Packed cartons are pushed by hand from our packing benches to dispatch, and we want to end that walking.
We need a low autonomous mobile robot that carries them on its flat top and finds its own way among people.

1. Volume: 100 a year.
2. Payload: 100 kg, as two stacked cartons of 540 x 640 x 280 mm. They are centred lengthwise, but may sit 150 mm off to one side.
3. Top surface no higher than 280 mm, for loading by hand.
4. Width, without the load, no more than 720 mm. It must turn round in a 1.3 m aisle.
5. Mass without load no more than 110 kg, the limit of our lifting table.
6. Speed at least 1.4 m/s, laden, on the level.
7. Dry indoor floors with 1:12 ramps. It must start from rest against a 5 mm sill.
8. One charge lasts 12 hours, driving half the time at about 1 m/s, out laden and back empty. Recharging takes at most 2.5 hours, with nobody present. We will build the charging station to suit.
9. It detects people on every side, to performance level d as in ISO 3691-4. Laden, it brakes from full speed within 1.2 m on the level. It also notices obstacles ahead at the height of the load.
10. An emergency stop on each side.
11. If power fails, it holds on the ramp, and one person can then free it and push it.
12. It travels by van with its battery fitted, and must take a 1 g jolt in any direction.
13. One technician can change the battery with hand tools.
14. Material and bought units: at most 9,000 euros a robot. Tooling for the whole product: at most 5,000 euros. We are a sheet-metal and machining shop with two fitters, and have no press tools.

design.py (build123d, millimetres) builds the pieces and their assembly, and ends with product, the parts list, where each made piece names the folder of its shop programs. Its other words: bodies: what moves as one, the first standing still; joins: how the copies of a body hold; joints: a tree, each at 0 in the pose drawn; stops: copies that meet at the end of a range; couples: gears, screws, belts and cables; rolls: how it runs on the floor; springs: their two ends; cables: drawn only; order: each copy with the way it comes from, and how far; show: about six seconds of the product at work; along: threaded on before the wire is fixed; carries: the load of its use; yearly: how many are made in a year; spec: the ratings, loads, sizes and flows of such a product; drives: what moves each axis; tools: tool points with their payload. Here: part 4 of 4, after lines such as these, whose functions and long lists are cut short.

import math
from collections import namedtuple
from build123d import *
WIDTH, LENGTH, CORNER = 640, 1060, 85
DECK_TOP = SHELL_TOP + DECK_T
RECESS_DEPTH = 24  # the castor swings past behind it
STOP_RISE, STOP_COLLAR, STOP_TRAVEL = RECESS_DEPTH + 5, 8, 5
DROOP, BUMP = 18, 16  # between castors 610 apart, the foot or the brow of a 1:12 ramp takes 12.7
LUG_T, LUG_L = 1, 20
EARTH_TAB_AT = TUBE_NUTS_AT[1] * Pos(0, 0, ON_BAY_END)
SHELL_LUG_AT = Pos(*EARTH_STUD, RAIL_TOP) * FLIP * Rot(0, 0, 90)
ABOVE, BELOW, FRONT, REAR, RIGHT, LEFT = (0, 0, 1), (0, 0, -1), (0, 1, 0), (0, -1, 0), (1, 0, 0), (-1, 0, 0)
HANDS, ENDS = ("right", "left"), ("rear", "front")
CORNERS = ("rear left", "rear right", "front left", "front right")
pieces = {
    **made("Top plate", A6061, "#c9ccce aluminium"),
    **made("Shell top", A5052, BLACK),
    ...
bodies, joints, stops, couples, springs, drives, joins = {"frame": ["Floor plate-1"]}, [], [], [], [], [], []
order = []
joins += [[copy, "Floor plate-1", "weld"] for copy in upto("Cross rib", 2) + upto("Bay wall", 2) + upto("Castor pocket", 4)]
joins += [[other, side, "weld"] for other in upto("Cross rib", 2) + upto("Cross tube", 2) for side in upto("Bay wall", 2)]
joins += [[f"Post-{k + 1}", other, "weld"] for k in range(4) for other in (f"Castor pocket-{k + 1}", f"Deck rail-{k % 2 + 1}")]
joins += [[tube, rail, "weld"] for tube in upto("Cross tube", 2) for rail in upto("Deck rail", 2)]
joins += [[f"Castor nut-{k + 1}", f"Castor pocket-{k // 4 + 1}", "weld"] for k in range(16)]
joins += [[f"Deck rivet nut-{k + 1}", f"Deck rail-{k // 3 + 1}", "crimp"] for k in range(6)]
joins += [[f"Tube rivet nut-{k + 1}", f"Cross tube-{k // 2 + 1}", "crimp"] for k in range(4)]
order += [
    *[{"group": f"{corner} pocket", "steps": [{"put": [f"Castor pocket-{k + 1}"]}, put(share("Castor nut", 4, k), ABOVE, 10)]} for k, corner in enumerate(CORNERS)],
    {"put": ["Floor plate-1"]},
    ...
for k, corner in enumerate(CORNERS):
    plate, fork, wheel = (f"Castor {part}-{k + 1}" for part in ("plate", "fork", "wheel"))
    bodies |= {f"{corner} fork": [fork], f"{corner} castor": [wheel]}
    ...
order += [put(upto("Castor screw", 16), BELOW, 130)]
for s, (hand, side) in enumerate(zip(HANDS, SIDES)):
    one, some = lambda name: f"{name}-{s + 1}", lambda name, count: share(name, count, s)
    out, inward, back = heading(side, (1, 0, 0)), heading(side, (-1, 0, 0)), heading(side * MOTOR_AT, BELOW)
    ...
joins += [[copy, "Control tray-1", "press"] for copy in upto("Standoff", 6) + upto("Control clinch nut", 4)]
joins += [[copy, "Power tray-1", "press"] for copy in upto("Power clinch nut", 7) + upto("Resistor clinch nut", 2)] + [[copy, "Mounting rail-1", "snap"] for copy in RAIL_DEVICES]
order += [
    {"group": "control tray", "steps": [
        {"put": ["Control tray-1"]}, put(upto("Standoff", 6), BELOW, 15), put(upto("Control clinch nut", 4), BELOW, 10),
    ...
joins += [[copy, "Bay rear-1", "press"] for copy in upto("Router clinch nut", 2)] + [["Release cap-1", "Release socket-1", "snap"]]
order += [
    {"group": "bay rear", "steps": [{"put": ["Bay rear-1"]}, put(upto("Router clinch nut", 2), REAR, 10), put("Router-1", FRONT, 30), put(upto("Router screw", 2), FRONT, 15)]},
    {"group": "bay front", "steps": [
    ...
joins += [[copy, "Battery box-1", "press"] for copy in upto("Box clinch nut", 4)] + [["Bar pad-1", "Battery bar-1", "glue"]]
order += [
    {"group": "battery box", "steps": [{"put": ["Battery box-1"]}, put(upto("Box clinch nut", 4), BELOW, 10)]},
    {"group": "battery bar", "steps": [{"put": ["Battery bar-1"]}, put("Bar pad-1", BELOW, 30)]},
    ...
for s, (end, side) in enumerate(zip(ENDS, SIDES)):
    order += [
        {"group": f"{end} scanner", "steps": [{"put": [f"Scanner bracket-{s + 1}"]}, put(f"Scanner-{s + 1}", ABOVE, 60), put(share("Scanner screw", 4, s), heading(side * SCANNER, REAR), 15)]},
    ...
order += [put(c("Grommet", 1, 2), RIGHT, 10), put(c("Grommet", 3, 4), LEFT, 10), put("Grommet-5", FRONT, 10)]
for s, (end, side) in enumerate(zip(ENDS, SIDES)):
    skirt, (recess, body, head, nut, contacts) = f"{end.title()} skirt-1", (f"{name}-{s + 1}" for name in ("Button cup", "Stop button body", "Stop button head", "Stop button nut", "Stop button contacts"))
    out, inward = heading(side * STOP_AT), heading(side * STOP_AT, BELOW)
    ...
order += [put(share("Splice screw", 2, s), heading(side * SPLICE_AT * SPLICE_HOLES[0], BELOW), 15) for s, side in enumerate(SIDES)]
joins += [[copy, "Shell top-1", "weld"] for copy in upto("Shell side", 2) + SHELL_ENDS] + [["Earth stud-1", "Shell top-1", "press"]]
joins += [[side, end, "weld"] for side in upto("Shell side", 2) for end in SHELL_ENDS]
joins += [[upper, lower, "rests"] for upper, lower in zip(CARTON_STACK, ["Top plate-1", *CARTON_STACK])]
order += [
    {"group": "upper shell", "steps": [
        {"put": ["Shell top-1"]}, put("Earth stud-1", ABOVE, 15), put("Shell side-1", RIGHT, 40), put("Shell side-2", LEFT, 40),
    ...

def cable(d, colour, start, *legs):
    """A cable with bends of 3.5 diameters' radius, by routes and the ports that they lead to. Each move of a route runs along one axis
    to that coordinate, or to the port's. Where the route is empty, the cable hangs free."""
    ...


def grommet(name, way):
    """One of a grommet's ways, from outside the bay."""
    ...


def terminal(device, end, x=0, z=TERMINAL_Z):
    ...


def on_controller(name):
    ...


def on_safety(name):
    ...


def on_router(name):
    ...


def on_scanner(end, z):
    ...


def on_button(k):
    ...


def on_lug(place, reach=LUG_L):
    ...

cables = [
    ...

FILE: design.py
    cable(5, "yellow", on_scanner("front", -5), "x-132 z126 y z x", grommet("left front", 0), "x6 y x z", on_safety("front scanner")),
    cable(5, "blue", on_scanner("rear", -13), "x141 y-390 z y x", grommet("right rear", 2), "x69 z132 x106 z x y", on_router("rear scanner")),
    cable(5, "blue", on_scanner("front", -13), "x-144 y393 z y x", grommet("left front", 1), "x-66 z120 y309 x-106 y-345 z x y", on_router("front scanner")),
    cable(3, "black", terminal("first", REAR, 0, 14), "y210 x y", terminal("safety", REAR, 0, 14)),
    cable(3, "black", terminal("second", REAR, 0, 24), "y210 x y", terminal("safety", REAR, -12, 24)),
    cable(4, "yellow", on_controller("quick stop"), "z135 y324 x z y", terminal("safety", FRONT, -12, 46)),
    cable(3, "grey", on_button(1), "y438 z72 x z y", terminal("safety", FRONT, -12, 34)),
    # The earth lead is long enough to lift the shell and pull its plug
    cable(3, "green", on_lug(SHELL_LUG_AT), "y-300 z170 y x130 z x", on_lug(EARTH_TAB_AT, 2 * LUG_L - 8)),
]

product = {
    "name": "100 autonomous load carrying mobile robot",
    "yearly": 100,
    "pieces": pieces,
    "bodies": bodies,
    "joins": joins,
    "joints": joints,
    "stops": stops,
    "couples": couples,
    "springs": springs,
    "drives": drives,
    "cables": cables,
    "rolls": {"along": FRONT, "wheels": [[f"{hand} wheel", f"Tread-{s + 1}"] for s, hand in enumerate(HANDS)] + [[f"{corner} castor", f"Castor wheel-{k + 1}"] for k, corner in enumerate(CORNERS)]},
    "tools": [{"on": "Top plate-1", "at": [0, 0, DECK_TOP], "payload_kg": 100}],
    "carries": [{"on": ["Top plate-1"], "newtons": 1000}],
    "order": order,
    "show": [
        {"move": {"roll": 700}, "seconds": 2},
        {"move": {"left suspension": BUMP, "right suspension": BUMP}, "seconds": 0.4},
        {"move": {"left suspension": 0, "right suspension": 0}, "seconds": 0.4},
        {"move": {"front stop": STOP_TRAVEL, "rear stop": STOP_TRAVEL}, "seconds": 0.3},
        {"move": {"front stop": 0, "rear stop": 0}, "seconds": 0.3},
        {"move": {f"{corner} swivel": 180 for corner in CORNERS}, "seconds": 0.8},
        {"move": {"roll": 0}, "seconds": 2},
    ],
    "spec": {
        "size": [WIDTH + 2 * (STOP_RISE - RECESS_DEPTH), LENGTH, None],
        "grams": 83000,
        "volts": 25.6,
        "run_hours": 12,
    },
}
